Subject: Powered right hand for our clinics

Hello,

We fit forearm amputees in a group of clinics. We need a myoelectric right hand with its socket kit: eight skin electrodes and everything needed to read them, power the hand and charge it. We expect to fit 500 a year. A kit should cost no more than 3,500 euros to make, with tooling spread over three years.

Wearers want a fist, a pinch, a key grip and a hook for bags. Each finger should close by itself, and the thumb should bend and also swing across the palm, all under power. A full movement should take less than 1.5 s. We ask for 0.45 kg at each fingertip and 1 kg at the thumb's tip. With the power off, the hooked fingers must hold 30 kg, and a straight fingertip 8 kg. A knock on the back of a finger must not break it.

The hand should look like an adult's: no more than 95 mm across the palm, and 215 mm from the socket's edge to the middle fingertip. The whole kit should stay under 850 g.

Our sockets take a round end 49 mm across and 14 mm deep, held by four evenly spaced radial M3 screws 9.5 mm below the edge. The wearer sets the wrist with the other hand, over at least 220 degrees, and it should stay put. We must be able to take the hand off with hand tools. Electrodes may be 10 mm thick, leads apart.

We stock 7.4 V packs; the drives may draw 19 W in normal work. One charge should last 12 hours and 500 full grips. It charges from a USB-C medical adapter, and must not move while plugged in. IEC 60601-1 applies. Use is indoors and dry, but crumbs and dust should stay out of the palm.

Regards,
Head of prosthetics

The designer's answer:

**What the hand must hold, and what it must drive**

The holding loads are far larger than the grip. Each finger's middle joint is linked to its knuckle, so a straight middle fingertip moves about 129 mm per radian of the knuckle.

- Grip: 4.4 N × 129 mm = 0.57 N·m at the knuckle.
- 8 kg on the tip: 78 N × about 129 mm = 10 N·m, with the power off.
- Hook: 294 N through knuckles, chassis and wrist. One first segment is sized for a third of it, 98 N.

A drive that locks itself can be sized for the grip, while its screw and bearing carry the rest.

**Six drives inside a hand**

| Choice | Taken | Alternative | Why it loses |
|---|---|---|---|
| Place of the finger drives | in the palm | forearm, with tendons | tendons would cross a wrist that turns, and change length |
| Finger drive | screw, nut and link | worm wheel on the knuckle | a 6 mm pitch radius puts 10 N·m / 6 mm = 1.7 kN on a tooth or two |
| Finger segments | cast, then milled at the joints | milled from solid | a hollow body open on several sides needs many set-ups, on 4,000 segments a year; the price decides |
| Thumb's root cover | shells that slide | one stretched skin | a 90° swing moves it 31 mm at a 20 mm radius, against a 0.70 N·m drive |

A 10 mm gearmotor, 35 mm long, ends 74.7 mm behind the knuckle. With knuckles 87 to 93 mm above the wrist ring, 12 mm or more remains for leads. Four modules 14 mm wide fit at a spacing of about 20 mm.

**A finger that locks, yet gives way**

The motor turns an M4 × 0.7 screw. Its nut travels 13 mm and pulls a lever through 78°. The thread's lead angle is 3.6°, so it holds without a brake while friction stays above about 0.055.

At 8 kg the nut sees 10 N·m / 9.1 mm = about 1.1 kN. An F6-12M thrust bearing takes 1,590 N at rest. The screw's root, 3.1 mm across, is at about 140 MPa in tension; 303 yields at 190 or more. The nut's pin hangs 4.8 mm off the screw's axis, and the nut's nose and stop pin must take that couple, 5.3 N·m.

The lever only pushes on a pin in the hollow first segment. A knock from behind folds the finger away from the lever, and a return spring brings it back. Two thin crossed links curl the end segment, so one motor closes both joints.

**Torque at each axis**

For a finger: 0.002 N·m × 16 × 0.8 gives 0.0256 N·m on the screw; × 2π × 0.32 / 0.7 mm gives 74 N; × a mean arm of 9.5 mm gives 0.70 N·m. The efficiencies are estimates.

| Axis | Needs | Has, rated | Free speed and time |
|---|---|---|---|
| Finger | 0.57 N·m straight, about 0.37 shut | 0.67 straight, about 0.45 shut | 67°/s, 1.2 s |
| Thumb bend | 9.8 N × 98 mm = 0.96 N·m | 1.57 mean | 30°/s, 1.2 s |
| Thumb swing | 9.8 N sideways × 61 mm = 0.60 N·m | 0.70 | 84°/s, 1.1 s |

All six motors are the same size; only the gearheads differ, at 16, 30 and 42:1. This serves the price and the clinics' spares.

**A thumb with two motions at one root**

The bending drive lies inside the thumb. The swing drive lies across the heel of the palm, where a worm turns a 26-tooth bronze wheel on the thumb's carrier. Limiting that motor's current keeps the teeth to 0.94 N·m / 9.1 mm = 103 N.

Two folds stay on the palm. A third swings with the carrier and runs in under them, and a boot bends over it. A rigid guard closes off the gears.

**A wrist that turns, locks and comes off**

The collar's spigot turns in the wrist ring. A key and a lock screw run in its groove. If the key alone took the hook, its 3 mm shank would see 294 N / 7.1 mm² = 41 MPa. Two sprung balls catch every 20°, and an O-ring adds friction. With the lock screw out, the hand turns on to a notch and lifts off.

**What each piece is made of**

| Pieces | Material | Process | What that asks |
|---|---|---|---|
| Finger and thumb frames | 7075-T6 | milled, hard anodised | channels open below for the cutter |
| Chassis, knuckle plate | 6061-T6 | milled, anodised | radii inside the pockets |
| Wrist ring, collar | 6061-T6 | turned, then milled | round forms, few cross cuts |
| Finger segments, thumb sleeve and tip | A356 | investment cast, then machined | stock at the joints |
| Links | full-hard 301 | laser-cut, eyes reamed | flat, one thickness |
| Lead screws; nuts | 303; brass | turned; milled and tapped | greased |
| Joint pins; bushes | 420; phosphor bronze | turned; pins hardened and ground | |
| Pads, palm skin, thumb covers | silicone | moulded | pads keyed through holes in the metal |
| Hand shells and cover | PC-ABS | injection moulded | 0.5 to 1° draft |
| Electrode and hub cases | ABS | injection moulded | flat parting at the joint |
| Charger case | flame-rated PC-ABS | injection moulded | same |

Index and ring share a first segment; three fingers share an end segment. That saves casting tools. Motors, bearings, dowels, screws, connectors and the pack are bought.

**Power and leads**

Six motors at 0.43 A draw 2.6 A, or 19 W at 7.4 V. The pack holds 2.6 Ah, or 19.2 Wh. Five hundred grips of 2.4 s take 6.3 Wh; the electronics, at 0.1 A for 12 hours, take 8.9 Wh.

Each motor has one six-core lead to the board under the back cover; the thumb's has an in-line connector. The thumb's lead lies in a free bow that pays out as it swings. Leads to the socket pass an 8 mm bushed hole on the wrist's axis. A plug in the charging port holds the hand's 3.3 V supply off.

**Building and opening it**

Each screw drive is built on the bench and slid into its frame. Complete fingers are screwed to the chassis, followed by the wrist with the swing drive, the board, the back and the palm shell. The palm skin buttons on. The thumb comes next, held by three screwed pins, then guard, folds and boot. For service the skin unbuttons and bares the shell's screws.

**Check against the brief**

| Target | Verdict |
|---|---|
| 500 a year | suits the processes chosen; makers' capacity to be confirmed |
| 3,500 euros | not costed; served by castings, one motor size and shared segments; parts, assembly and tooling must be priced before release |
| Fist, pinch, key grip, hook | fingers close singly by 78°, the thumb swings 90° and bends 35°; contact in each grip to be tested |
| Six powered movements in 1.5 s | met free, 1.2 s at most; to be tested under load |
| 0.45 kg and 1 kg at the tips | met by calculation: about 5 N at a finger, and at the thumb 16 N bending and 11 N swinging; to be tested |
| 8 kg on a fingertip | bearing suffices, 1.1 of 1.59 kN; the screw's bending to be worked out, whole finger to be tested |
| 30 kg hook | to be tested |
| Knock on a finger | folds away; to be tested |
| Palm 95 mm, length 215 mm | met, about 85 and 195 mm |
| 850 g | met on estimate: 680 g budgeted, nearer 750 g by adding up the pieces; to be weighed |
| Socket fit | met, 49 mm across, 14 mm deep, four M3 9.5 mm below the edge |
| Wrist 220°, stays put | met, 256°; holding torque to be tested |
| Removal with hand tools | met, one lock screw |
| Electrodes 10 mm | met, 8.5 mm |
| 7.4 V, 19 W | 7.4 V met; 6 × 0.43 A × 7.4 V = 19.1 W just misses, so the controller must cap the sum at 2.5 A |
| 12 hours, 500 grips | about 15 of 19 Wh; a pack aged to 80% has hardly any reserve, so its service life must be set; to be tested |
| USB-C, still while charging | met by the interlock |
| IEC 60601-1 | to be tested; isolation rests on the medical adapter |
| Dust | palm shut by a bulkhead; to be tested |

Some weak spots remain to be settled. The finger joints are open and need cleaning. Grip force is read from motor current, because the fingertips have no sensors. The worm's lead angle is 4.8°, so it locks only while friction stays above about 0.08; its hold must be measured with the power off, and a thicker worm drawn if it slips. With the thumb swung little and bent far, the boot's soft edge rests on the palm skin, and needs trimming if either wears. All six drives stalled draw 5.2 A, just over the 5 A time-lag fuse; the controller's 2.5 A cap must prevent that too.

design.py (build123d, millimetres) builds the pieces and their assembly, and ends with product, the parts list, where each made piece names the folder of its shop programs. Its other words: bodies: what moves as one, the first standing still; joins: how the copies of a body hold; joints: a tree, each at 0 in the pose drawn; stops: copies that meet at the end of a range; loops: pins that close a linkage; couples: gears, screws, belts and cables; followers: pushed along until they touch; springs: their two ends; cables: drawn only; order: each copy with the way it comes from, and how far; show: about six seconds of the product at work; stands: false if it is held, hung or bolted down; mounted: what a wall, door or bench holds; carries: the load of its use; yearly: how many are made in a year; spec: the ratings, loads, sizes and flows of such a product; drives: what moves each axis; tools: tool points with their payload; tolerances: datums, sizes and fits that matter, by piece. Part 1 of 5:

FILE: design.py
"""Myoelectric right hand with six drives, and its socket kit: eight electrodes, hub, battery and charging module."""

import math
from bisect import bisect
from collections import namedtuple
from functools import cache
from itertools import accumulate

from build123d import *


# Hand frame: y from the top of the wrist ring to the fingertips, x toward the little finger, z out of the back.
# Digit frames: origin on the root pivot, x along the pivot, y along the digit, z out of its back.
HAND_AT, HAND_TURN, HAND_ROLL = (57.3, -22.5, 35.0), -6.3, 10

# Fits
PLAY = 0.05  # beside each running face
RUN = 0.04  # on the diameter of a running fit
DRAFT, SHUT_OFF, EDGE = 1.0, 4.0, 0.2
DOWEL, JOINT_PIN = 2.0, 2.5
PRESS = 0.02  # a pressed bush or key is so much thicker than its reamed hole
SEAT_FIT = 0.01  # the seat of an m6 dowel or a bearing is so much under its size
JOURNAL_FIT = 0.008  # m5: a journal is so much over its bearing's bore
DOWEL_SEAT, PIN_RUN, JOINT_RUN = DOWEL - SEAT_FIT, DOWEL + RUN, JOINT_PIN + RUN
LEAD_IN = 0.3  # at the mouths of pin holes, seats, forks and channels
PIN_HEAD_D, PIN_HEAD_H, PIN_SLOT = 3.4, 1.2, (1.0, 0.5)  # slot: wide, deep
CLEAR = {1.6: 1.8, 2: 2.2, 2.5: 2.9, 3: 3.4}
PITCH = {1.6: 0.35, 2: 0.4, 2.5: 0.45, 3: 0.5, 4: 0.7, 6: 1.0}

# Screw drive of the five digits; y runs from the gearmotor to the nut
MOTOR_D, MOTOR_LENGTH, GEARHEAD_LENGTH, MOTOR_FACE = 10.0, 35.0, 11.0, -8.7
MOTOR_SHAFT_D, MOTOR_SHAFT_LENGTH, MOTOR_FLAT = 2.0, 5.0, 0.5
Bearing = namedtuple("Bearing", "bore outside width")
FINGER_THRUST = Bearing(6.0, 12.0, 4.5)  # F6-12M: bears 1,590 N at rest; 8 kg on a straight fingertip makes 1,060
THUMB_THRUST = Bearing(5.0, 10.0, 4.0)  # F5-10M: bears 830 N; the stalled thumb makes 290
GUIDE_BEARING, WORM_BEARING = Bearing(4.0, 7.0, 2.0), Bearing(5.0, 10.0, 4.0)  # MR74 and MR105: their outer rings float and take no thrust
WALL_FRONT, SCREW_SHOULDER, GUIDE_SHOULDER = 1.5, -5.0, 2.3
SEAT_LENGTH, SEAT_HALF, SEAT_UNDER, MOTOR_SET_Y = 16.0, 7.0, 7.2, MOTOR_FACE - 4.0
SCREW_D, SCREW_TIP, SCREW_COLLAR, FINGER_COLLAR_D, THUMB_COLLAR_D = 4.0, 20.0, 2.9, 7.5, 6.0
HUB_END = SCREW_SHOULDER - SCREW_COLLAR
HUB_SET_Y, HUB_BORE_DEPTH = HUB_END + SCREW_COLLAR / 2, 4.9
SPACER_LENGTH, SPACER_LIP, SPACER_LIP_BORE, COLLAR_ROOM = 3.5, HUB_END - PLAY - MOTOR_FACE, 3.0, 0.5
SPACER_HOLE, SPACER_HOLE_D, SPACER_LOCK, DOG_SCREW, DOG = HUB_SET_Y - MOTOR_FACE, 2.0, 1.8, 4, (2.0, 1.5)  # DOG: the lock screw's point, across and long
SPACER_LOCK_Y = MOTOR_FACE + SPACER_LOCK
CUP_D, CUP_SHOULDER = 13.6, MOTOR_FACE - 1.0  # the motor sleeve behind a finger's frame
NUT_HALF, NUT_ABOVE, NUT_DROP, NUT_FRONT, NUT_BACK, NUT_EYE, NUT_NOSE = 3.5, 3.0, 4.8, 0.6, -11.0, 2.4, 0.8
STOP_PIN, STOP_SLOT = (-9.0, 0.7), 2.05  # through the nut's heel; its slots in the frame end the stroke both ways
DRIVE_LINK, TIP_LINK, DRIVE_LINK_T, EYE = 11.0, 9.6, 2.0, 2.0
FORK_HALF = DRIVE_LINK_T / 2 + PLAY

Finger = namedtuple("Finger", "knuckle splay first end bent")
FINGERS = {
    "index": Finger((-29.8, 90, 7.8), 4, 34, 48, 4),
    "middle": Finger((-10, 93, 9.5), 1.5, 39, 48, 5),
    "ring": Finger((10.5, 89, 7.8), -0.5, 34, 48, 6),
    "little": Finger((29.8, 87, 5.5), -3.5, 28, 34, 7),
}
FINGER_TRAVEL, FINGER_GIVE = 78, (79, 81, 77, 77)  # pushed shut, each finger folds until it lies on the palm
CORE_HALF, LINK_T = 2.45, 1.0
CHANNEL_HALF = CORE_HALF + LINK_T + 2 * PLAY
EAR_HALF = CHANNEL_HALF + 1.5
FINGER_DRIVE = (-31.0, -4.5)
CRANK, CRANK_LEAD = 10.5, 33
CRANK_PIN = (CRANK * math.sin(math.radians(CRANK_LEAD)), -CRANK * math.cos(math.radians(CRANK_LEAD)))
ANCHOR_PIN, CURL_PIN, LEVER_PIN = (4.5, 3.4), (3.7, -4.2), (12.7, -5.8)
LEVER_HUB, LEVER_SEAT, LEVER_TIP, LEVER_PIN_FACE, ANCHOR_EYE, CURL_EYE = 3.2, 1.55, 0.5, 6.4, 2.3, 2.2
LEVER_LEAN, LEVER_WRAP, LEVER_LOBE = 25, 15, 1.1  # its seat meets the pin so far round toward the knuckle, and runs on by so much; the lobe's rise over the hub
FRAME_TOP, FRAME_BOTTOM, FRAME_WIDE_Y, SPINE_Y, FRAME_EAR = 2.5, FINGER_DRIVE[1] - SEAT_UNDER, -10.0, -5.8, 3.3
FRAME_SCREWS, PLATE_SCREW_X, PLATE_SCREW_Y = (-12.0, -24.0), 5.1, -11.6
CHEEK_HALF, KNUCKLE_SLOT_Y, MID_EAR_HALF, MID_EAR, MID_SHOULDER = 6.5, 8.7, 5.4, 3.0, 3.6
CHANNEL_Z, BACK_WINDOW, PALM_WINDOW, PALM_MOUTH = (-7.2, 3.9), (2.9, 14.0), (2.8, 18.0), (CHANNEL_HALF + 0.35, 12.6)
FIRST_CROWN, FIRST_HOLLOW, FIRST_FULL, CHANNEL_RISE = 13.0, 0.1, 3.8, 0.8  # radius of the back; a facet's depth over its slope; the belly's fullness; the roof is so much higher at the root
BUSH_D, BUSH_LENGTH, BUSH_FLANGE_D, MIDDLE_BUSH_D, SPRING_CHEEK_HALF = 3.4, 1.45, 4.4, 4.0, CORE_HALF + 1.4
MID_FORK_HALF = SPRING_CHEEK_HALF + 2 * PLAY  # between the ears of the middle joint
SPRING_WIRE, SPRING_R, SPRING_PITCH, SPRING_TURNS, SPRING_LEGS = 0.5, 2.7, 0.55, 7, (7.5, 3.8)  # square wire
SPRING_WALL, SPRING_WALL_TURN = 3.0, 28  # the end segment's face that the short leg presses on: from the pivot, and its slope
KEY_HOLE_D, KEY_HOLES = 2.0, (0.26, 0.4, 0.54)  # through the keel, at these shares of its length: the pad's silicone runs through them
END_START, END_HEADING, END_BEND, END_COLLAR = (3.6, -1.6), 9, 32, 3.2
END_ROWS = [(-0.04, 6.8, 6.8), (0.08, 6.5, 6.6), (0.3, 6.1, 6.3), (0.55, 5.8, 5.9), (0.75, 5.6, 5.4), (0.87, 5.2, 4.7), (1, 4.6, 4.0)]  # share of length, half width, half depth
END_DOME, END_FULL, PAD_THROAT, KEEL_HALF = 6.0, 2.5, 6.8, 1.85
PAD_LINE = [(0.16, 2.4), (0.32, 3.0), (0.5, 2.2), (0.7, 0.6), (0.9, 0.1), (1.05, 0.1)]  # share of length, height over the spine
STUD_R, STUD_RISE, STUD_PITCH, STUD_ROWS = 1.0, 0.35, (3.1, 1.9), (2, 3, 4, 3, 4, 3, 2, 1)  # pitch across and along; studs in each row from the tip

THUMB_AXIS, THUMB_REACH, THUMB_ROOT_Y, THUMB_SPREAD = (-19.0, -25.0), 16.0, 27.0, 35
THUMB_SWING, THUMB_TRAVEL, THUMB_SWUNG, THUMB_BENT = 90, 35, 5, 7
THUMB_DRIVE, THUMB_MIDDLE = (31.0, 7.8), 5.7
TIP_PIVOT, TIP_PULL, THUMB_ANCHOR = (57.0, 11.3), (3.0, -11.2), (2.5, 11.5)
THUMB_SEAT_HALF, THUMB_EAR = 6.3, 3.3
THUMB_LINK_X = THUMB_SEAT_HALF + PLAY
THUMB_HALF = THUMB_LINK_X + LINK_T
SLEEVE_Y, SLEEVE_SCREW, SLEEVE_BOSS_HALF, SLEEVE_NOTCH = (27.0, 52.0), (41.0, 8.2), THUMB_HALF + 0.1, 4.2
SLEEVE_ROOM = (2 * (SLEEVE_BOSS_HALF + PLAY), 18.4, 3.1, 2.1)  # wide, deep, outer and inner corners; milled, 0.15 clear of the links
SLEEVE_FACE, SLEEVE_DEEP, SLEEVE_FULL, SLEEVE_SHOULDER = 9.8, 11.0, (3.1, 2.7), 0.6  # half width, half depth, fullness inside and outside, radius of the front edge
TIP_ROWS = [(-4, 7.3, -14.2, 3.5), (4, 7.4, -14.4, 3.1), (10, 7.3, -13.3, 2.4), (16, 6.8, -11, 1.9), (21, 6.0, -8.2, 1.9), (26, 4.6, -4.4, 2.2)]  # y, half width, z0, z1
TIP_FULL, TIP_STUD_ROWS = [(-4, 5), (4, 4), (12, 2.8), (26, 2.4)], (2, 3, 4, 5, 4, 3, 2)  # fullness along y
TIP_PAD_LINE = [(6.6, -16), (6.2, -9), (7.4, -4.6), (11, -2.8), (18, -2.0), (27.5, -0.4)]
TIP_KEY_HOLE_D, TIP_KEY_HOLES = 1.6, [(9.3, -5.6), (13.0, -4.2)]  # the pad's silicone runs through them
# Boot rows: y, half width, z0, z1, height of the widest line, fullness under and over it
BOOT_ROWS = [(-17, 11.8, -1, 18.0, 11.5, 3.0, 2.4), (-6, 12.8, -10.5, 18.8, 9.5, 3.6, 2.7), (4, 13.1, -15.5, 18.9, 8, 3.7, 2.9), (14, 12.6, -12.8, 18.1, 6.8, 3.5, 2.8), (22, 11.8, -8.7, 17.8, 6, 3.2, 2.7),
             (27, 11.2, -6.8, 17.8, 5.7, 3.1, 2.7), (31, 10.9, -6.4, 17.8, 5.7, 3.1, 2.7)]
SLEEVE_BARB = [(0, 0.65), (0.5, 0.65), (1.8, 0)]  # from its rear end, and how proud: it stretches the boot by 5%
BOOT_WALL, BOOT_HEEL, BOOT_LIP = 1.1, 10.0, 0.9  # the heel's length, and the radius of the lip round the sleeve
# Its edge, with the thumb open: y, and how far out from the swing's axis toward the palm and toward the back. It is cut back on the fingers' side to clear the guard
BOOT_MOUTH = [(0, 23, 10), (12, 15.5, 14.3), (22, 11, 19), (31, 11.3, 20.2), (38, 15.5, 20.5), (44, 18.7, 20.3), (50, 19.5, 19.8), (56, 20, 20)]
CARRIER_HALF, CARRIER_Y, CARRIER_HUB, CARRIER_WEB, CARRIER_TOP, CARRIER_EYE = 9.8, (21.0, 33.0), 6.0, 10.5, 29.0, 3.4
LUG_THREAD, LUG_HEAD, LUG_RELIEF = 3, (4.4, 0.9), 0.8  # of the pins that screw into the carrier's lugs
SWING_SHAFT, SWING_BEARING, SWING_FLANGE = 4.0, (9.0, 4.0), (10.3, 1.0)  # F684
SWING_SEAT = SWING_BEARING[0] - SEAT_FIT
WHEEL_MODULE, WHEEL_TEETH, WHEEL_WIDTH, WHEEL_BACKLASH, WHEEL_PIN_R, THRUST_BOSS = 0.7, 26, 5.0, 0.08, 4.1, 5.4
WORM_PITCH_D, WORM_HALF = 8.4, 5.0
WORM_LEAD = math.pi * WHEEL_MODULE
WHEEL_HELIX = math.degrees(math.atan(WHEEL_MODULE / WORM_PITCH_D))
WORM_Y, WORM_Z = CARRIER_Y[1] + WHEEL_WIDTH / 2, (WHEEL_MODULE * WHEEL_TEETH + WORM_PITCH_D) / 2
WORM_SEAT_X, WORM_SEAT_HALF, WORM_LUG_X, WORM_LUG_Z, BRACKET_TILT = 7.0, 6.3, (-10.0, -7.2), 9.5, 2
CHEEK_R, CHEEK_GAP = 6.4, 0.5
SWING_PINS, SWING_PIN_DEPTH = [(-5.6, 6.5), (-5.6, -6.5)], 4.0  # in the carrier; each meets a horn of the bracket at one end of the swing
BRACKET_BEAM_X, BRACKET_BEAM_Z, BRACKET_FOOT = (9.0, 21.0), (8.0, 19.0), (6.0, 32.0, 7.0)  # foot: from x, to x, thick
BRACKET_SCREWS, BRACKET_PINS, BRACKET_THREAD = [(13.0, 13.5), (25.0, 13.5)], [(8.5, 13.5), (29.5, 13.5)], 7.5
THUMB_PLUG, THUMB_PLUG_AT = (8.4, 9.0, 3.0), (15.5, 12.0)  # the thumb's in-line connector: wide, long, high; x and y under the bracket's beam
# The thumb's root is covered by shells that slide over each other round the swing's axis, so that none is stretched: the bellows' two folds stay on the palm,
# the third fold is a cuff that swings with the carrier and runs in under them, and the boot bends over the cuff.
# Bellows rows, round an axis that leans out of the palm: angle from the palm's middle, then radius and height of each crest and of the inner edge
BELLOWS_Y, BELLOWS_LEAN, BELLOWS_CREST, BELLOWS_CREASE, BELLOWS_GAP = 25.0, 25, 1.0, 0.6, 0.05
BELLOWS_ROWS = [(-230, 33, -7.5, 29.5, -7, 27, -9), (-205, 27.7, -4.7, 24.5, -6, 22, -9), (-178, 25, -4.7, 22, -6, 19.5, -9), (-152, 25.2, -5, 22.3, -5.5, 20, -8), (-130, 26, -3.6, 24.3, -0.3, 20, -3),
                (-108, 25.3, -2.3, 23.3, 3.2, 18, -1), (-82, 22.3, -3, 21.7, 3.6, 17.8, -1.5), (-55, 21.5, -4, 20.6, 3.4, 17, -2.5), (-28, 20.4, -5, 18.6, 3.4, 15.2, -3), (0, 20, -5.2, 17.4, 3.2, 13.8, -3),
                (28, 21, -5.2, 19, 1.6, 15.7, -4), (55, 23.2, -5.2, 21.3, -2, 19.2, -5), (80, 24, -3.8, 21.9, -0.9, 20.3, -3.5), (100, 24.7, -3.2, 22.1, -1, 20.3, -4), (122, 27, -6.5, 24, -6, 21.5, -8)]
# Cuff rows, from the top round the palm's side to the back: its crest, and its foot inside the boot; each out from the axis, y, and toward the back
CUFF_ROWS = [(10.2, 44, 3, 15.2, 44.3, 3), (9.8, 44, -2, 15, 44.2, -2.5), (8, 42.8, -7.5, 16.5, 42.4, -7.3), (4.8, 38.8, -11.7, 17, 38.3, -8.3), (1.5, 33, -12.8, 13.5, 33, -9.2), (0.3, 26.5, -12.8, 12, 27.5, -10.6),
             (1.9, 19.5, -12.5, 13, 20.3, -10.4), (5.5, 13.3, -10.4, 15.5, 15.3, -8.3), (9.8, 8.5, -6, 15.3, 11, -5), (13, 5.8, -1, 13.8, 9.8, -0.5), (13.5, 6.6, 3.8, 13, 10.8, 3.2), (12.6, 10.5, 6.8, 15.3, 13, 5.9),
             (13.3, 15, 7.4, 19, 16, 6.6), (14, 19.5, 6.5, 19.5, 19.5, 6.6)]
CUFF_CREST, CUFF_FOOT = 0.9, 0.5
GUARD_R, GUARD_WALL, GUARD_SKIRT, GUARD_ENDS, GUARD_CROWN, GUARD_GAP = 11.2, 1.0, 14.0, ((17.0, 8.5), (38.5, 5.5)), 5, 0.4  # over the worm wheel; each end: y and radius of its corner
GUARD_BRIDGE, LEAD_SLOT = (12.7, 17.5, 32.5, 1.2), (-6.5, 12.5, 14.7)  # from the axis: x, y0, y1, z of the rib that joins its two caps; x, y0, y1 of the way in for the thumb's lead
GUSSET, GUSSET_WALL = (-2.0, 20.5, 30.7, 10.2), 0.8  # a pocket in the palm's side takes the carrier's lug when the thumb is open: x, y0, y1, z from the axis

# Palm rows: y, x0, x1, z0, z1, fullness of the back and of the palm
PALM_ROWS = [(-2, -24.7, 24.7, -24.7, 24.7, 2, 2), (2, -25, 24.8, -24.7, 24.6, 2, 2), (8, -31, 29.5, -24.6, 24.2, 2.3, 2.3), (14, -36.3, 35, -24.5, 24, 2.6, 2.7),
             (23, -39, 38.3, -24.3, 24, 2.9, 3.2), (40, -40.5, 40.5, -23.5, 24, 3.2, 3.3), (62, -41.5, 41.5, -17, 23.7, 3.7, 4), (80, -41.4, 41.5, -14.3, 22.6, 4.4, 4.5),
             (92, -41, 41, -14, 21.4, 5, 4.5), (104, -40, 40, -14, 20, 5, 4.5)]
PALM_MID, SKIN, SHELL_OUT, SHELL_IN = 1.0, 1.2, 1.3, 2.6  # parting height; depths of the layers under the outside
KNUCKLE_EDGE = [(-46, 82), (-41, 90.5), (-37, 95.5), (-30.5, 97.8), (-21.5, 95.5), (-9.5, 99.7), (2.5, 95.8), (12, 95.5), (23, 90.5), (32, 90.5), (38, 88.8), (42, 84.8), (46, 79.5)]
PALM_EDGE = [(-46, 74), (-31, 72), (-15, 74), (0, 74.5), (15, 72.5), (31, 69), (46, 69)]
SKIN_EDGE = [(-46, 68.5), (-25, 69), (0, 68), (22, 65.5), (46, 60.5)]
RIM, COVER_START, COVER_SIDES = 1.8, 11.7, ((-46, 16.0, 69.0), (46, 8.0, 61.5))  # each side: x, height of the cover's edge, y where it wraps down
BUTTON_AT, BUTTON, BUTTON_LEG_Y, BUTTON_RIM = (3.5, 70.0), (6.8, 9.4), 6.5, (2.3, 0.4)  # rim: wide, high
KNUCKLE_MOUND, MOUND_BACK = (5.0, 8.0, 0.4), 3.5  # on the cover behind each finger: half width, half length, height; its middle behind the knuckle
RIB_R, RIB_PITCH, RIB_FIRST, RIB_ENDS = 1.15, 4.25, 64.0, (-35, -35, -9, -1, 4.5, 8.5, 11, 13.5, 16, 18)
# The skin is buttoned on by studs that are moulded on its inside: in holes of the palm shell (x, y), and in slots of the back frame (y, angle round the palm)
PALM_STUDS, SIDE_STUDS = [(-29, 62), (-8, 63), (8, 63), (29, 53), (-4, 50), (20, 46), (20, 24)], [(y, angle) for angle in (6, 162) for y in (22, 38, 55)]
SKIN_STUD = (2.4, 3.8, 1.4)  # neck, head across and high
FRAME_WINDOW, BACK_SCREWS, SHELL_SCREWS = (56.0, 17.0, 72.0), [(0.3, 87.5), (8.0, 11.5)], [(-18.7, 62.6), (19.0, 62.6)]
# A bulkhead shuts the palm behind the lead screws: a comb on the palm shell, round the finger frames, meets a hood on the back frame, round the board
BULKHEAD_Y, BULKHEAD_T, BULKHEAD_GAP, BULKHEAD_ROOT, HOOD = 57.8, 1.0, 0.25, 0.6, [(26.3, 75.8, 3.3), (3.5, 62.8, 20), (-26.3, 77.5, 3.3)]  # the hood's middle line, round these circles
SHELL_LIP = (0.5, 1.2)  # its faces, ahead of the palm's edge; it rises to the knuckle plate and hides the lead screws

# Chassis, knuckle plate and main board
CHASSIS_TOP, CHASSIS_UNDER, CHASSIS_HEEL, HEEL_LENGTH = 14.8, 11.4, 5.5, 7.0
CHASSIS_WEB, CHASSIS_WEB_Y, CHASSIS_HALF, CHASSIS_WAIST, CHASSIS_HEEL_HALF = 7.0, 46.0, 34.0, 22.0, 14.0
CHASSIS_RIB = (15.0, 20.7)  # from and to x; one each side of the window carries the hook load to the heel
CHASSIS_SCREWS, CHASSIS_PINS = [(-11.0, 9.5), (0.0, 9.5), (11.0, 9.5)], [(-5.5, 9.5), (5.5, 9.5)]
LOCATING_PIN, LOCATING_DEPTH = 8, 5.0  # its length, and how deep it is pressed into the chassis or the bracket
FRAME_SCREW_HEAD, FRAME_SCREW_SEAT, FRAME_SCREW_RISE = 5.6, 6.2, 2.8  # every head lies so far over its frame: one length serves all, and ends 0.8 over the nut
PLATE_UNDER, PLATE_T, PLATE_Y, PLATE_HALF, PLATE_POST, POST_D = -7.8, 1.6, 60.0, 35.5, (0.3, 79.5), 4.5
BOARD_Z, BOARD_T, BOARD_SIZE, BOARD_Y = 15.6, 1.0, (45.0, 58.0), 49.0
BOARD_SCREWS = [(x, y) for y in (24.0, 74.0) for x in (-19.2, 19.2)]
MOTOR_SOCKETS = [(side * 19.3, y) for side in (-1, 1) for y in (33.5, 44.0, 54.5)]
POWER_SOCKET, SIGNAL_SOCKET, KEY_SWITCH = (-8.0, 24.6), (5.0, 23.2), 1.6

# Wrist
RING_D, RING_TOP_D, RING_LENGTH, RING_CONE, RING_WEB, RING_BORE, CABLE_BORE = 55.0, 50.0, 14.0, 6.0, 3.5, 44.0, 8.0
COLLAR_D, COLLAR_LENGTH, COLLAR_BORE, SPIGOT_BORE, COLLAR_HOLE_Y, COLLAR_TURN = 49.0, 14.0, 42.0, 35.0, -23.5, 31
RACE_Y, RACE_WIDTH, RACE_D, LOCK_TURN, LOCK_MOUTH = -8.8, 3.2, 40.2, -7, 11.0
CABLE_BUSH = (6.4, 10.5, 1.0, 0.3)  # bore, its flange across and thick, and its barb
O_RING, O_RING_Y, O_GROOVE = (41.0, 1.5), -12.1, (41.6, 2.0)
KEY_TURN, KEY_SIZE, KEY_SHANK, KEY_SEAT, KEY_TOP, STOP_TURN = -78, (12.0, 6.0), 3.0, 26.8, 29.0, 195
GATE_TURN, GATE_D, GATE_R = 140, 6.0, 22.6  # with the lock screw out, the hand turns on to this notch and lifts off
# Detent: two sprung balls in the ring's web catch in a notched steel ring on the collar, every 20 degrees; with the O-ring they hold 2.5 N m
DETENT_D, DETENT_T, DETENTS, DETENT_SLOT, DETENT_R, DETENT_TAB = 42.0, 1.0, 18, 2.8, 18.5, (4.0, 21.4)  # tab: its seat across, and from the axis
PLUNGER_D, PLUNGER_LENGTH, PLUNGER_BALL, PLUNGER_STROKE, PLUNGER_TURNS = 6, 14.0, 3.5, 1.0, (90, 270)

ELECTRODES = [(-219, -18, 33), (-208.5, 20.5, 38), (-199, 58, 49), (-183, 80.5, 48), (-159, 97.5, 24), (-126.5, 107.5, 8), (-96.5, 109, 2), (-70, 108.5, -8)]
ELECTRODE, ELECTRODE_R, CASE_WALL = (18.0, 27.0, 8.5), 4.0, 1.2
CONTACT, CONTACT_R, CONTACT_PITCH, CONTACT_PROUD = (10.0, 3.0, 2.0), 1.2, 8.0, 0.6
ELECTRODE_BOARD, SMALL_BOARD_T, LIP = (13.2, 22.2), 0.8, (0.9, 1.0)
PEG_D, PEG_OUT, PEG_HEAD, PEG_Z = 2.4, 7.4, (5.6, 2.2, 2.6, 10.9), 7.2  # head: across, along, high, its y
CORE_D, LEAD_HOLE, LEAD_Y, LAMP_Y = 0.65, 2.2, -6.0, 7.5
ELECTRODE_LAND_PITCH, HUB_LAND_PITCH, HUB_LAND_R = 1.5, 1.4, 12.2
HUB_AT, HUB_R, HUB_LOBE, HUB_SIDE, HUB_HEIGHT, HUB_BOARD_D, HUB_FLOOR, HUB_NOTCH = (-42.5, -74, 7), 18.6, 11.0, 45.0, 8.0, 29.6, 1.4, (4.0, 4.4)
CHARGER_AT, CHARGER, CHARGER_HOLES = (76.5, -116, -16), (28.0, 32.0, 8.5), (23.0, 27.0)
PORT_Y, PORT_BOSS, PORT_SLOT, PORT_LAMPS, PORT_SCREW_X, CHARGER_BOARD_Z = -4.5, (13.5, 2.5), (9.3, 3.5), (3.8, 1.4, 4.2), 10.0, 2.6
USB_SHELL, USB_MOUTH, USB_TONGUE = (8.94, 3.26, 7.5), (8.34, 2.56, 6.2), (6.69, 0.7, 4.45)  # USB Type-C receptacle
BATTERY_AT, BATTERY = (170, 53.5, -4), (38.0, 68.0, 19.0)
PLUGS = {"signal": (38, -69.5, 103), "power": (96, -85, 35), "battery": (196.5, -64.5, -21), "sense": (224, 21.5, -2)}
LEAD_WAYS = [
    [(-214, -36), (-208, -54), (-198, -69), (-187, -78), (-170, -83), (-149, -86), (-131, -88), (-114, -91), (-100, -91), (-83, -88), (-67, -90), (-55, -95)],
    [(-195, -1), (-185, -13), (-175, -29), (-163, -42), (-154, -54), (-141, -63), (-125, -66), (-106, -72), (-85, -78), (-69, -84), (-57, -92)],
    [(-191, 38), (-185, 22), (-178, 3), (-169, -12), (-157, -23), (-142, -30), (-127, -39), (-116, -48), (-106, -61), (-96, -71), (-81, -75)],
    [(-174, 63), (-166, 49), (-153, 41), (-138, 32), (-128, 20), (-118, 4), (-109, -11), (-103, -24), (-99, -35), (-86, -49), (-72, -64)],
    [(-148, 74), (-136, 60), (-122, 43), (-111, 30), (-106, 16), (-105, -1), (-98, -12), (-84, -23), (-67, -36), (-55, -45)],
    [(-120, 80), (-112, 63), (-105, 51), (-103, 39), (-105, 16), (-104, -5), (-100, -20), (-92, -34), (-80, -44), (-65, -48)],
    [(-89, 88), (-77, 76), (-68, 61), (-62, 43), (-51, 25), (-37, 11), (-24, -2), (-18, -18), (-19, -35), (-25, -47)],
    [(-66, 84), (-53, 77), (-38, 73), (-25, 65), (-21, 50), (-19, 29), (-15, 10), (-11, -5), (-13, -18), (-18, -35), (-22, -48)],
]
HUB_WAY = [(-14, -81), (4, -77)]
POWER_WAY = [(70, -70), (81, -74)]
BRANCH, TAPE_D = [(111, -100), (121, -110), (137, -112), (145, -114)], 4.4
CHARGER_WAY = [(105, -116), (114, -113)]
PACK_WAY = [(160, -110), (175, -100), (187, -90)]
SENSE_WAY = [(211, -38), (219, -18), (223, 2)]
BATTERY_WAY = [(221, 40), (216, 58), (212, 75), (203, 90), (190, 95), (181, 94)]


def turned(point, degrees, about=(0, 0)):
    c, s = math.cos(math.radians(degrees)), math.sin(math.radians(degrees))
    return (about[0] + c * point[0] - s * point[1], about[1] + s * point[0] + c * point[1])


def bearing_of(a, b):
    return math.degrees(math.atan2(b[1] - a[1], b[0] - a[0]))


def belt(*circles):
    """The face inside a belt laid anticlockwise round circles (x, y, r); a negative r is a hollow, 0 a corner."""
    ways = [bearing_of(a, b) - math.degrees(math.acos((a[2] - b[2]) / math.dist(a[:2], b[:2]))) for a, b in zip(circles, circles[1:] + circles[:1])]
    on = lambda c, way: turned((c[2], 0), way, c)
    edges = []
    for k, c in enumerate(circles):
        sweep = (ways[k] - ways[k - 1]) % 360 - 360 * (c[2] < 0)
        if c[2]:
            edges.append(Edge.make_three_point_arc(on(c, ways[k - 1]), on(c, ways[k - 1] + sweep / 2), on(c, ways[k])))
        edges.append(Edge.make_line(on(c, ways[k]), on(circles[(k + 1) % len(circles)], ways[k])))
    return Face(Wire(edges))


def rounded_box(x0, x1, y0, y1, r):
    return belt((x1 - r, y0 + r, r), (x1 - r, y1 - r, r), (x0 + r, y1 - r, r), (x0 + r, y0 + r, r))


def across(face, half, start=None):
    """A side profile (y, z) drawn across the digit, from -half (or start) to half."""
    start = -half if start is None else start
    return Solid.extrude(Plane.YZ.offset(start) * face, (half - start, 0, 0))


def upright(face, z0, z1):
    return Solid.extrude(Plane.XY.offset(z0) * face, (0, 0, z1 - z0))


def lengthwise(face, y0, y1):
    """A cross-section (x, z) drawn from y0 to y1."""
    return Solid.extrude(Plane.XZ.offset(-y0) * face, (0, y1 - y0, 0))


def rod(a, b, d, end_d=None):
    way = Vector(b) - Vector(a)
    at = Plane(Vector(a), z_dir=way)
    return Solid.make_cylinder(d / 2, way.length, at) if end_d is None else Solid.make_cone(d / 2, end_d / 2, way.length, at)


def cross_hole(at, d, half=15):
    return rod((-half, *at), (half, *at), d)


def sunk_hole(mouth, way, d, depth):
    """A hole with a lead-in at its mouth."""
    r = d / 2
    return Solid.revolve(lathe_profile([(0, -1), (r + LEAD_IN + 1, -1), (r, LEAD_IN), (r, depth), (0, depth)]), 360, Axis.Z).moved(Plane(Vector(mouth), z_dir=Vector(way)).location)


def pin_hole(at, d, half):
    """Across a piece from its face at x = half."""
    return sunk_hole((half, *at), (-1, 0, 0), d, 2 * half + 2)


def dowel_seat(mouth, way, depth):
    """Blind, with a lead-in; the pin goes in to the end of the reamed part."""
    return [blind_hole(mouth, way, DOWEL_SEAT, depth + 1), rod(mouth, Vector(mouth) + Vector(way) * LEAD_IN, DOWEL_SEAT + 2 * LEAD_IN, DOWEL_SEAT)]


def slot_lead_in(a, b, out, wide):
    """The chamfers at the mouth of a slot so wide, whose middle runs from a to b."""
    half, along = wide / 2 + LEAD_IN, Vector(b) - Vector(a)
    return Solid.extrude(Plane(Vector(a), x_dir=Vector(out), z_dir=along) * Face(Wire.make_polygon([(-half, 0), (0, -half), (0, half)])), along)


def blind_hole(mouth, way, d, depth, thread=0, thread_depth=0):
    """A drilled hole with its 118 degree point; with a thread, that part is at the major diameter."""
    r, point = d / 2, depth + d / 2 / math.tan(math.radians(59))
    upper = [(thread / 2, 0), (thread / 2, thread_depth), (r, thread_depth)] if thread else [(r, 0)]
    outline = Face(Wire.make_polygon([(x, 0, z) for x, z in [(0, 0), *upper, (r, depth), (0, point)]]))
    return Solid.revolve(outline, 360, Axis.Z).moved(Plane(Vector(mouth), z_dir=Vector(way)).location)


def tapped_hole(mouth, way, d, depth):
    return blind_hole(mouth, way, d - PITCH[d], depth + 2 * PITCH[d], d, depth)


def lathe_profile(points):
    """The half section of a round piece along z, from (radius, z) corners."""
    return Face(Wire.make_polygon([(r, 0, z) for r, z in points]))


def lengthwise_profile(points):
    """The half section of a round piece along y, from (radius, y) corners."""
    return Face(Wire.make_polygon([(r, y, 0) for r, y in points]))


def between(rows, at):
    """The row at that place, on curves through the rows that never overshoot them."""
    rates = [[(v - u) / (b[0] - a[0]) for u, v in zip(a, b)] for a, b in zip(rows, rows[1:])]
    slopes = [rates[0], *([2 * p * q / (p + q) if p * q > 0 else 0 for p, q in zip(a, b)] for a, b in zip(rates, rates[1:])), rates[-1]]
    k = min(max(bisect([r[0] for r in rows], at) - 1, 0), len(rows) - 2)
    h = rows[k + 1][0] - rows[k][0]
    t = (at - rows[k][0]) / h
    return [(1 + 2 * t) * (1 - t) ** 2 * a + t * (1 - t) ** 2 * h * p + t * t * (3 - 2 * t) * b + t * t * (t - 1) * h * q for a, b, p, q in zip(rows[k], rows[k + 1], slopes[k], slopes[k + 1])]


def steps(a, b, count):
    return [a + (b - a) * k / count for k in range(count + 1)]


def oval_point(half, high, full, degrees):
    """A point of an oval whose fullness is 2 for an ellipse and more toward a square."""
    c, s = math.cos(math.radians(degrees)), math.sin(math.radians(degrees))
    r = (abs(c) ** full + abs(s) ** full) ** (-1 / full)
    return half * r * c, high * r * s


OVAL_ANGLES = range(-60, 300, 15)


def closed_curve(points):
    return Wire([Edge.make_spline(points, periodic=True, parameters=list(range(len(points) + 1)))])


def oval(half, z0, z1, full, place, under=None, middle=None):
    """A closed section across y; its lower half may have another fullness, and its widest line another height."""
    middle = (z0 + z1) / 2 if middle is None else middle
    points = [oval_point(half, z1 - middle, full, a) if 0 < a < 180 else oval_point(half, middle - z0, under or full, a) for a in OVAL_ANGLES]
    return closed_curve([(x, 0, middle + z) for x, z in points]).moved(place)


def domed(start, length, dome, count):
    """Stations along a body that ends in a dome: (place, share of the full section)."""
    tip = [(length - dome + dome * math.sin(math.radians(a)), math.cos(math.radians(a))) for a in (22, 42, 58, 72, 83)]
    return [(s, 1) for s in steps(start, length - dome, count)] + tip


def studs(grips):
    """Each by its centre, and the point on the digit's middle line that it faces away from."""
    return [Solid.make_sphere(STUD_R, Plane(p, z_dir=Vector(p) - Vector(middle)), angle1=-30) for p, middle in grips]


# Linkages


def meeting(a, ra, b, rb, side):
    """Where two circles cross."""
    d = math.dist(a, b)
    return turned((ra, 0), bearing_of(a, b) + side * math.degrees(math.acos((ra * ra + d * d - rb * rb) / (2 * ra * d))), a)


def link_length(pivot, pin, anchor):
    return round(math.dist((pivot[0] + pin[0], pivot[1] + pin[1]), anchor), 1)


def curled(bend, pivot, pin, anchor):
    """A digit bent so far at its root: where the crossed link's pin lies, and how far the outer joint has bent."""
    joint = turned(pivot, -bend)
    at = meeting(joint, math.hypot(*pin), anchor, link_length(pivot, pin, anchor), 1)
    return at, (bearing_of((0, 0), pin) - bearing_of(joint, at) - bend + 180) % 360 - 180


def nut_pin(pull, drive, link):
    """Where the nut's pin stands when its link reaches the point pull."""
    z = drive[1] - NUT_DROP
    return pull[0] - math.sqrt(link**2 - (pull[1] - z) ** 2), z


def finger_nut(bend):
    return nut_pin(turned(CRANK_PIN, -bend), FINGER_DRIVE, DRIVE_LINK)


def tip_bend(bend=THUMB_BENT):
    return curled(bend, TIP_PIVOT, TIP_PULL, THUMB_ANCHOR)[1]


def thumb_nut(bend=THUMB_BENT):
    return nut_pin(turned(TIP_PULL, -tip_bend(bend), TIP_PIVOT), THUMB_DRIVE, TIP_LINK)


# Places

HAND = Pos(*HAND_AT) * Rot(0, 0, HAND_TURN) * Rot(0, HAND_ROLL, 0)
ALONG_X, ALONG_Y, FLIPPED = Rot(0, 90, 0), Rot(-90, 0, 0), Rot(180, 0, 0)  # turn a piece's z to +x, +y, -z
TURNED_ROUND = Rot(0, 0, 180)


def side_at(point, x=0.0):
    return Pos(x, *point)


def link_at(a, b, x):
    """A flat link from pin a to pin b, its lower face at x."""
    return side_at(a, x) * Rot(bearing_of(a, b), 0, 0) * Plane.YZ.location


def dowel_at(point, length):
    return side_at(point, -length / 2) * ALONG_X


def module_place(finger):
    return Pos(*finger.knuckle) * Rot(0, 0, finger.splay)


def module_point(finger, x, y):
    return turned((x, y), finger.splay, finger.knuckle)


def knuckle(finger):
    return HAND * module_place(finger)


def first_place(finger):
    return knuckle(finger) * Rot(-finger.bent, 0, 0)


def finger_curl(finger):
    return curled(finger.bent, (finger.first, 0), CURL_PIN, ANCHOR_PIN)


def end_place(finger):
    return first_place(finger) * Pos(0, finger.first, 0) * Rot(-finger_curl(finger)[1], 0, 0)


def spot(place, *point):
    return (place * Pos(*point)).position


def way(place, *direction):
    return spot(place, *direction) - place.position


BRACKET_PLACE = Pos(THUMB_AXIS[0], 0, THUMB_AXIS[1]) * Rot(0, -BRACKET_TILT, 0)
CARRIER_PLACE = Pos(THUMB_AXIS[0], 0, THUMB_AXIS[1]) * Rot(0, -THUMB_SWUNG, 0)
ROOT_ON_CARRIER = Pos(-THUMB_REACH, THUMB_ROOT_Y, 0) * Rot(0, 0, THUMB_SPREAD) * Rot(0, -90, 0)
THUMB_PLACE = CARRIER_PLACE * ROOT_ON_CARRIER * Rot(-THUMB_BENT, 0, 0)
WORM_ON_BRACKET = Pos(WORM_SEAT_X, WORM_Y, WORM_Z) * Rot(0, 0, 90) * Rot(0, 180, 0)
BRACKET, CARRIER, THUMB = HAND * BRACKET_PLACE, HAND * CARRIER_PLACE, HAND * THUMB_PLACE
THUMB_ROOT = CARRIER * ROOT_ON_CARRIER
THUMB_TIP = THUMB * side_at(TIP_PIVOT) * Rot(-tip_bend(), 0, 0)
DRIVES = [*(knuckle(f) * side_at(FINGER_DRIVE) for f in FINGERS.values()), THUMB * side_at(THUMB_DRIVE), BRACKET * WORM_ON_BRACKET]


def on_table(at, z=0.0):
    return Pos(at[0], at[1], z) * Rot(0, 0, at[2])


# Palm: skin, shells and cover are layers of one lofted body


def palm_row(y, depth):
    """The palm's section at y, that far under the outside."""
    row, before, after = (between(PALM_ROWS, y + d) for d in (0, -1, 1))
    return [row[k] + depth * math.hypot(1, (after[k] - before[k]) / 2) * (1 if k % 2 else -1) for k in range(1, 5)] + row[5:]


def palm_point(y, degrees, depth=0.0):
    """0 degrees is the little finger's edge, 90 the back, -90 the palm."""
    x0, x1, z0, z1, back, palm = palm_row(y, depth)
    upper = math.sin(math.radians(degrees)) >= 0
    x, z = oval_point((x1 - x0) / 2, z1 - PALM_MID if upper else PALM_MID - z0, back if upper else palm, degrees)
    lean = 1 - math.tan(math.radians(2 * DRAFT)) * abs(z) / ((x1 - x0) / 2)
    return Vector((x0 + x1) / 2 + x * lean, y, PALM_MID + z)


@cache
def palm_body(depth, side=0, past=0.0):
    """The palm that far under its outside. side 1 or -1: only its back or palm half, reaching past the parting by so much."""
    sections = []
    for y in steps(-1 - depth / 3, 102 + depth / 3, 34):
        if side:
            points = [palm_point(y, side * a, depth) for a in (0, 6, 14, *range(24, 157, 11), 166, 174, 180)]
            if past:
                points = [points[0] + (0.05, 0, -side * past), *points[1:-1], points[-1] + (-0.05, 0, -side * past)]
            sections.append(Wire([Edge.make_spline(points, parameters=[-past * 2, 6, 14, *range(24, 157, 11), 166, 174, 180 + past * 2]), Edge.make_line(points[-1], points[0])]))
        else:
            sections.append(Wire([Edge.make_spline([palm_point(y, a, depth) for a in range(85, 445, 10)], periodic=True, parameters=list(range(37)))]))
    return Solid.make_loft(sections)


def plan(edge, z, back=0.0, start=0.1, draft=DRAFT):
    """The palm's outline from above at height z: from the wrist to that front edge, drawn back by so much."""
    lean = abs(z - PALM_MID) * math.tan(math.radians(draft))
    points = [(x, y - back - lean, z) for x, y in edge]
    rear = [points[-1], (edge[-1][0], start + lean, z), (edge[0][0], start + lean, z), points[0]]
    return Wire([Edge.make_spline(points, parameters=[x for x, _ in edge]), *(Edge.make_line(a, b) for a, b in zip(rear, rear[1:]))])


def behind(edge, side, back=0.0, start=0.1, draft=DRAFT):
    """All that lies behind a front edge, with draft for the half on that side."""
    near = plan(edge, PALM_MID, back, start).moved(Pos(0, 0, -3 * side))
    return Solid.make_loft([near, plan(edge, PALM_MID + 30 * side, back, start, draft)], ruled=True)


@cache
def cover_zone(grown=0.0):
    """What lies above the back cover's lower edge."""
    sides = []
    for x, z, wrap in COVER_SIDES:
        low, r = PALM_MID + 0.1, 6
        face = belt((COVER_START - 1.5 - grown, 40, 0), (COVER_START + r, z + r, r + grown), (wrap - 8, z - 4, -4 + grown), (wrap + 3, low + 4, 4 + grown), (120, low - grown, 0), (120, 40, 0))
        sides.append((Plane.YZ.offset(x) * face).outer_wire())
    return Solid.make_loft(sides, ruled=True)


def button_outline(grown, z0, z1, lean=DRAFT):
    slope = math.tan(math.radians(lean))
    return Solid.make_loft([Wire([Edge.make_ellipse(BUTTON[1] + g, BUTTON[0] + g, Plane((*BUTTON_AT, z), x_dir=(0, 1, 0), z_dir=(0, 0, 1)))]) for z, g in ((z0, grown), (z1, grown + (z1 - z0) * slope))], ruled=True)


def on_palm(x, y, side, depth=0.0):
    """The point of the back (side 1) or the palm (-1) that lies over x and y."""
    rows = [(p.X, p.Z) for p in (palm_point(y, side * a, depth) for a in range(180, -1, -3))]
    return Vector(x, y, between(rows, x)[1])


def palm_normal(x, y, side):
    return (on_palm(x + 1, y, side) - on_palm(x - 1, y, side)).cross(on_palm(x, y + 1, side) - on_palm(x, y - 1, side)).normalized() * side


def knuckle_mound(finger):
    (x, y), (wide, long, high) = module_point(finger, 0, -MOUND_BACK), KNUCKLE_MOUND
    at = Plane(on_palm(x, y, 1), x_dir=Vector(0, 1, 0).cross(palm_normal(x, y, 1)), z_dir=palm_normal(x, y, 1))
    fall = -min(at.to_local_coords(on_palm(x + side * wide, y, 1)).Z for side in (-1, 1))  # of the back, across the mound
    across_share = math.sqrt(high / (high + fall))
    rings = [(high * (1 - share * share), share) for share in (1.8, 1.3, 0.8, 0.4, 0.1)]
    return Solid.make_loft([Wire([Edge.make_ellipse(wide * across_share * share, long * share, at.offset(z))]) for z, share in rings])


@cache
def cover_outside():
    (wide, high), top = BUTTON_RIM, on_palm(*BUTTON_AT, 1).Z
    with BuildPart() as cover:
        add(palm_body(0, 1))
        add(button_outline(wide + 1.5, top - 1, top + 1, -56) & palm_body(-high, 1))
        add([knuckle_mound(finger) for finger in FINGERS.values()])
        add(behind(KNUCKLE_EDGE, 1, RIM + 0.15, draft=0.6), mode=Mode.INTERSECT)
        add(button_outline(0, 18, 26, -DRAFT), mode=Mode.SUBTRACT)
    return cover.part


def make_back_cover():
    with BuildPart() as cover:
        add(cover_outside())
        add(cover_zone(), mode=Mode.INTERSECT)
        add(palm_body(SKIN, 1, 1), mode=Mode.SUBTRACT)
    return cover.part


def stud_places():
    """Each on the skin's inside, with z into the hand."""
    places = [Plane(on_palm(x, y, -1, SKIN), z_dir=-palm_normal(x, y, -1)) for x, y in PALM_STUDS]
    for y, angle in SIDE_STUDS:
        inward = (palm_point(y, angle + 1) - palm_point(y, angle - 1)).cross(palm_point(y + 1, angle) - palm_point(y - 1, angle))
        places.append(Plane(palm_point(y, angle, SKIN), z_dir=inward))
    return places


def skin_studs():
    (neck, head, high), wall = SKIN_STUD, SHELL_IN - SKIN + 0.15
    stud = Solid.revolve(lathe_profile([(0, -0.5), (neck / 2, -0.5), (neck / 2, wall), (head / 2, wall), (head / 2, wall + 0.4), (neck / 2 - 0.3, wall + high), (0, wall + high)]), 360, Axis.Z)
    return [stud.moved(at.location) for at in stud_places()]


def stud_holes():
    """Along the mould's pull, and wide enough for a neck that stands square to the wall."""
    holes = []
    for at in stud_places()[: len(PALM_STUDS)]:
        middle, slope = at.from_local_coords((0, 0, (SHELL_IN + SHELL_OUT) / 2 - SKIN)), at.z_dir.get_angle(Vector(0, 0, 1))
        d = SKIN_STUD[0] + 0.05 + (SHELL_IN - SHELL_OUT) * math.sin(math.radians(slope))
        holes.append(rod(middle - (0, 0, 3), middle + (0, 0, 3), d, d + 0.1))
    return holes


def stud_slots():
    """Open to the seam, so that the mould's core forms them."""
    slots = []
    for at in stud_places()[len(PALM_STUDS) :]:
        (x, y, z), r = at.from_local_coords((0, 0, 0.7)), SKIN_STUD[0] / 2 + 0.15
        slots.append(across(belt((y, z, r), (y, PALM_MID - 3, r + (z - PALM_MID + 3) * math.sin(math.radians(SHUT_OFF)))), x + 4, x - 4))
    return slots


@cache
def back_frame_outside():
    with BuildPart() as frame:
        add(palm_body(0, 1))
        add(behind(KNUCKLE_EDGE, 1, RIM, -5, -0.6), mode=Mode.SUBTRACT)
        add(palm_body(SHELL_OUT, 1))
        add(behind(KNUCKLE_EDGE, 1), mode=Mode.INTERSECT)
        with BuildSketch(Plane.XY.offset(PALM_MID + 12)):
            add(rounded_box(-FRAME_WINDOW[0] / 2, FRAME_WINDOW[0] / 2, *FRAME_WINDOW[1:], 4))
        extrude(amount=14, taper=-DRAFT, mode=Mode.SUBTRACT)
        add(button_outline(1.9, PALM_MID + 12, 27), mode=Mode.SUBTRACT)
    return frame.part


def tapered(outline, z0, z1, draft=DRAFT):
    """From outline(0) at z0 to z1, growing by its draft."""
    return Solid.make_loft([outline(abs(z - z0) * math.tan(math.radians(draft))).outer_wire().moved(Pos(0, 0, z)) for z in (z0, z1)], ruled=True)


def blended(room, *walls):
    """A shell's room less these walls, with a radius at their roots."""
    inside, left = room.faces().sort_by(SortBy.AREA)[-1], room - walls
    return left.fillet(BULKHEAD_ROOT, [e for e in new_edges(room, *walls, combined=left) if e.length > 2 and inside.distance_to(e @ 0.5) < 0.01])


def frame_ways(level, toward):
    """Room for the finger frames, from that level of each to the parting and beyond."""
    half = SEAT_HALF + BULKHEAD_GAP
    return [tapered(lambda more: rounded_box(-half - more, half + more, -50, 0, 0.3), level, level + 20 * toward, DRAFT / 2).moved(module_place(finger)) for finger in FINGERS.values()]


def hood_face(hand):
    """All that lies behind the front (1) or the rear face (-1) of the hood."""
    def outline(more):
        g, (x, _, r) = hand * (BULKHEAD_T / 2 + more), HOOD[0]
        bend = lambda side: (side * (x + r + 2), BULKHEAD_Y + 2, g - 2)
        return belt((50, 0, 0), (50, BULKHEAD_Y + g, 0), bend(1), *((x, y, r + g) for x, y, r in HOOD), bend(-1), (-50, BULKHEAD_Y + g, 0), (-50, 0, 0))

    return tapered(outline, PALM_MID - 2, 27, DRAFT / 2)


def hood():
    """It stands on the chassis and reaches down beside it."""
    half = CHASSIS_HALF - 1.5
    with BuildPart() as wall:
        add(hood_face(1))
        add([hood_face(-1), tapered(lambda more: rounded_box(-half - more, half + more, 0, 100, 0.3), CHASSIS_TOP + PLAY, -5), *frame_ways(FRAME_TOP + BULKHEAD_GAP, -1)], mode=Mode.SUBTRACT)
        split(bisect_by=Plane.XY.offset(PALM_MID))
    return wall.part


@cache
def back_frame_room():
    with BuildPart() as room:
        add(blended(palm_body(SHELL_IN, 1, 1), hood()))
        for x, y in BACK_SCREWS:  # bosses for thread-forming screws
            add(rod((x, y, CHASSIS_TOP), (x, y, 26), 4.6, 5.0), mode=Mode.SUBTRACT)
            add(rod((x, y, CHASSIS_TOP - 1), (x, y, CHASSIS_TOP + 5.1), 1.8, 1.7))
        add(stud_slots())
    return room.part


def make_back_frame():
    with BuildPart() as frame:
        add(back_frame_outside())
        add(back_frame_room(), mode=Mode.SUBTRACT)
    return frame.part


SWING_AXIS = Pos(THUMB_AXIS[0], 0, THUMB_AXIS[1])


def guard_outline(grown):
    """The guard's section through the swing's axis; its ends are crowned, for draft."""
    (low, low_r), (high, high_r) = GUARD_ENDS
    tip = lambda r: (r + grown) / math.cos(math.radians(GUARD_CROWN)) + (GUARD_R - r) * math.tan(math.radians(GUARD_CROWN))
    side = [(GUARD_R - low_r, low, low_r + grown), (GUARD_R - high_r, high, high_r + grown)]
    return belt((0, low - tip(low_r), 0), *side, (0, high + tip(high_r), 0), *((-x, y, r) for x, y, r in side[::-1]))


def guard_skirt(grown, z0, z1):
    """Between these heights from the axis; it widens into the palm."""
    return tapered(lambda more: guard_outline(grown + z0 * math.tan(math.radians(DRAFT)) + more), z0, z1).moved(SWING_AXIS)


def guard_bridge(grown, z0, z1):
    x, y0, y1, _ = GUARD_BRIDGE
    return tapered(lambda more: rounded_box(GUARD_R - 2 - more, x + grown + more, y0 - grown - more, y1 + grown + more, 1), z0, z1).moved(SWING_AXIS)

def thumb_notch():
    """The way into the palm for the guard, under the folds."""
    return [guard_skirt(PLAY, -3, GUARD_SKIRT + 5), guard_bridge(PLAY, -1, 6)]


def gusset_body(grown=0.0):
    x, y0, y1, z = GUSSET
    return across(rounded_box(y0 - grown, y1 + grown, -10, z + grown, 0.4 + grown), x, -30).moved(SWING_AXIS)


@cache
def bulkhead():
    """Its teeth rise between the finger frames to the chassis."""
    with BuildPart() as comb:
        add(tapered(lambda more: rounded_box(-50, 50, BULKHEAD_Y - BULKHEAD_T / 2 - more, BULKHEAD_Y + BULKHEAD_T / 2 + more, 0.2), CHASSIS_WEB - BULKHEAD_GAP, -25, 0.6 * DRAFT))
        add(frame_ways(FRAME_BOTTOM - BULKHEAD_GAP, 1), mode=Mode.SUBTRACT)
    return comb.part


def shell_lip():
    rear, front = SHELL_LIP
    with BuildPart() as lip:
        add(behind(PALM_EDGE, -1, -front, draft=-DRAFT))
        add(behind(PALM_EDGE, -1, -rear, -5), mode=Mode.SUBTRACT)
        split(bisect_by=Plane.XY.offset(PLATE_UNDER - PLAY), keep=Keep.BOTTOM)
    return lip.part


@cache
def palm_shell_outside():
    front = [(x, 88 - x / 16) for x, _ in PALM_EDGE]
    with BuildPart() as shell:
        add(palm_body(0, -1))
        add(behind(SKIN_EDGE, -1, 0, -5), mode=Mode.SUBTRACT)
        add(palm_body(SHELL_OUT, -1))
        low = [(x, y - (f - y) * 0.8) for (x, y), (_, f) in zip(PALM_EDGE, front)]
        add(Solid.make_loft([plan(front, PALM_MID).moved(Pos(0, 0, 0.5)), plan(low, -26)], ruled=True), mode=Mode.INTERSECT)
        add(bulkhead() & upright(rounded_box(-28, 28, 0, 100, 1), -9, 20))
        with BuildSketch(Plane.XY.offset(PALM_MID + 1)):  # lets the shell pass the carrier
            add(rounded_box(-60, -25, GUSSET[1] - 2.5, GUSSET[2] + 1.3, 1))
        extrude(amount=-26, taper=-DRAFT, mode=Mode.SUBTRACT)
        for x, y in SHELL_SCREWS:  # sunk screw seats
            add(rod((x, y, PLATE_UNDER - 1.3), (x, y, -20), 4.4, 4.8), mode=Mode.SUBTRACT)
            add(rod((x, y, PLATE_UNDER + 1), (x, y, PLATE_UNDER - 2), CLEAR[2]), mode=Mode.SUBTRACT)
    return shell.part


@cache
def palm_shell_room():
    with BuildPart() as room:
        add(blended(palm_body(SHELL_IN, -1, 1), bulkhead(), shell_lip()))
        for x, y in SHELL_SCREWS:
            tie = tapered(lambda more: rounded_box(x - 1.5 - more, x + 1.5 + more, BULKHEAD_Y, y - 2.8, 0.2), PLATE_UNDER - 0.5, -20)
            add([rod((x, y, PLATE_UNDER), (x, y, -20), 6.8, 7.2), tie], mode=Mode.SUBTRACT)
        add([*stud_holes(), *(cut & palm_body(SHELL_OUT, -1) for cut in thumb_notch())])
    return room.part


def make_palm_shell():
    with BuildPart() as shell:
        add(palm_shell_outside())
        add(palm_shell_room(), mode=Mode.SUBTRACT)
    return shell.part


def palm_rib(k):
    """A grip rib from the little finger's edge across the palm, round at both ends."""
    rise = lambda x: RIB_FIRST - k * RIB_PITCH - 8 * ((x + 35) / 76) ** 3 * (1 + k / 30) + k * 0.1
    path = []
    for angle in range(8, -170, -1):
        p = palm_point(rise(palm_point(rise(20), angle).X), angle, -0.2)
        if p.X < RIB_ENDS[k]:
            break
        path.append(p)
    run = [0, *accumulate((b - a).length for a, b in zip(path, path[1:]))]
    line = [(s, *p) for s, p in zip(run, path)]
    cap = [(RIB_R * (1 - math.cos(math.radians(a))), math.sin(math.radians(a))) for a in (20, 45, 70, 90)] + [(RIB_R + 0.9, 1)]
    stations = [*cap, *((s, 1) for s in steps(RIB_R + 2.5, run[-1] - RIB_R - 2.5, round(run[-1] / 3))), *((run[-1] - s, f) for s, f in cap[::-1])]
    at = lambda s: Vector(between(line, s)[1:])
    rings = []
    for s, share in stations:
        ahead = at(s + 0.1) - at(s - 0.1)
        rings.append(Wire.make_circle(RIB_R * share, Plane(at(s), x_dir=ahead.cross(Vector(0, -1, 0)), z_dir=ahead)))
    return Solid.make_loft(rings)


@cache
def skin_outside():
    with BuildPart() as skin:
        add(palm_body(0))
        add(Solid.extrude(Face(plan(SKIN_EDGE, PALM_MID, 0.6, 0.1)).moved(Pos(0, 0, -40)), (0, 0, 80)), mode=Mode.INTERSECT)
        add(cover_zone(0.1), mode=Mode.SUBTRACT)
        add([*thumb_notch(), gusset_body(GUSSET_WALL + PLAY)], mode=Mode.SUBTRACT)
        add([palm_rib(k) for k in range(len(RIB_ENDS))])
    return skin.part


def make_palm_skin():
    with BuildPart() as skin:
        add(skin_outside())
        add(palm_body(SKIN), mode=Mode.SUBTRACT)
        add(skin_studs())
    return skin.part


def button_legs():
    """They stand on the board and hold the flange against the cover; the dome springs between them."""
    x, y = BUTTON_AT
    return [rod((x, y + end * BUTTON_LEG_Y, BOARD_Z + BOARD_T - 0.1), (x, y + end * BUTTON_LEG_Y, 22), 1.7, 2.0) for end in (1, -1)]


@cache
def button_outside():
    with BuildPart() as button:
        add(button_outline(0.04, 18, 26, -DRAFT))
        add(palm_body(-0.2, 1), mode=Mode.INTERSECT)
        flange = button_outline(1.5, 18, 26, -DRAFT) & palm_body(SKIN + 0.05, 1)
        add([flange, *button_legs()])
    return button.part


@cache
def button_room():
    with BuildPart() as room:
        add(button_outline(4, 14, 27) & palm_body(SKIN + 1.0, 1))
        add(rod((*BUTTON_AT, BOARD_Z + BOARD_T + KEY_SWITCH + 0.3), (*BUTTON_AT, 26), 3.0, 3.4), mode=Mode.SUBTRACT)  # presses the key on the board
        add(button_legs(), mode=Mode.SUBTRACT)
    return room.part


def make_oval_button():
    with BuildPart() as button:
        add(button_outside())
        add(button_room(), mode=Mode.SUBTRACT)
    return button.part


# Fingers


def first_rows(length):
    """y, half width, z0, z1, half width of the back between the facets"""
    return [(-6, 7.2, -8.6, 6.3, 5.9), (5, 7.5, -9.2, 6.5, 5.8), (0.45 * length, 6.9, -9.2, 6.2, 4.1), (length - 11, 6.5, -8.9, 5.8, 4.4), (length - 6, 6.7, -8.8, 5.5, 5.3), (length - 3, 5.9, -8.2, 4.9, 5.0)]


def first_section(y, half, z0, z1, back):
    """A crowned back between two hollow facets, which run out at the parting over a full belly."""
    edge, hollow = z1 - back**2 / (2 * FIRST_CROWN), FIRST_HOLLOW * (half - back)
    facets = [Edge.make_three_point_arc((hand * half, y, 0), (hand * ((half + back) / 2 - hollow), y, edge / 2), (hand * back, y, edge)) for hand in (1, -1)]
    belly = [(x, y, z) for x, z in (oval_point(half, -z0, FIRST_FULL, a) for a in range(180, 361, 15))]
    crown = Edge.make_three_point_arc((back, y, edge), (0, y, z1), (-back, y, edge))
    return Wire([facets[0], crown, facets[1], Edge.make_spline(belly, [(0, 0, -1), (0, 0, 1)], parameters=list(range(len(belly))))])
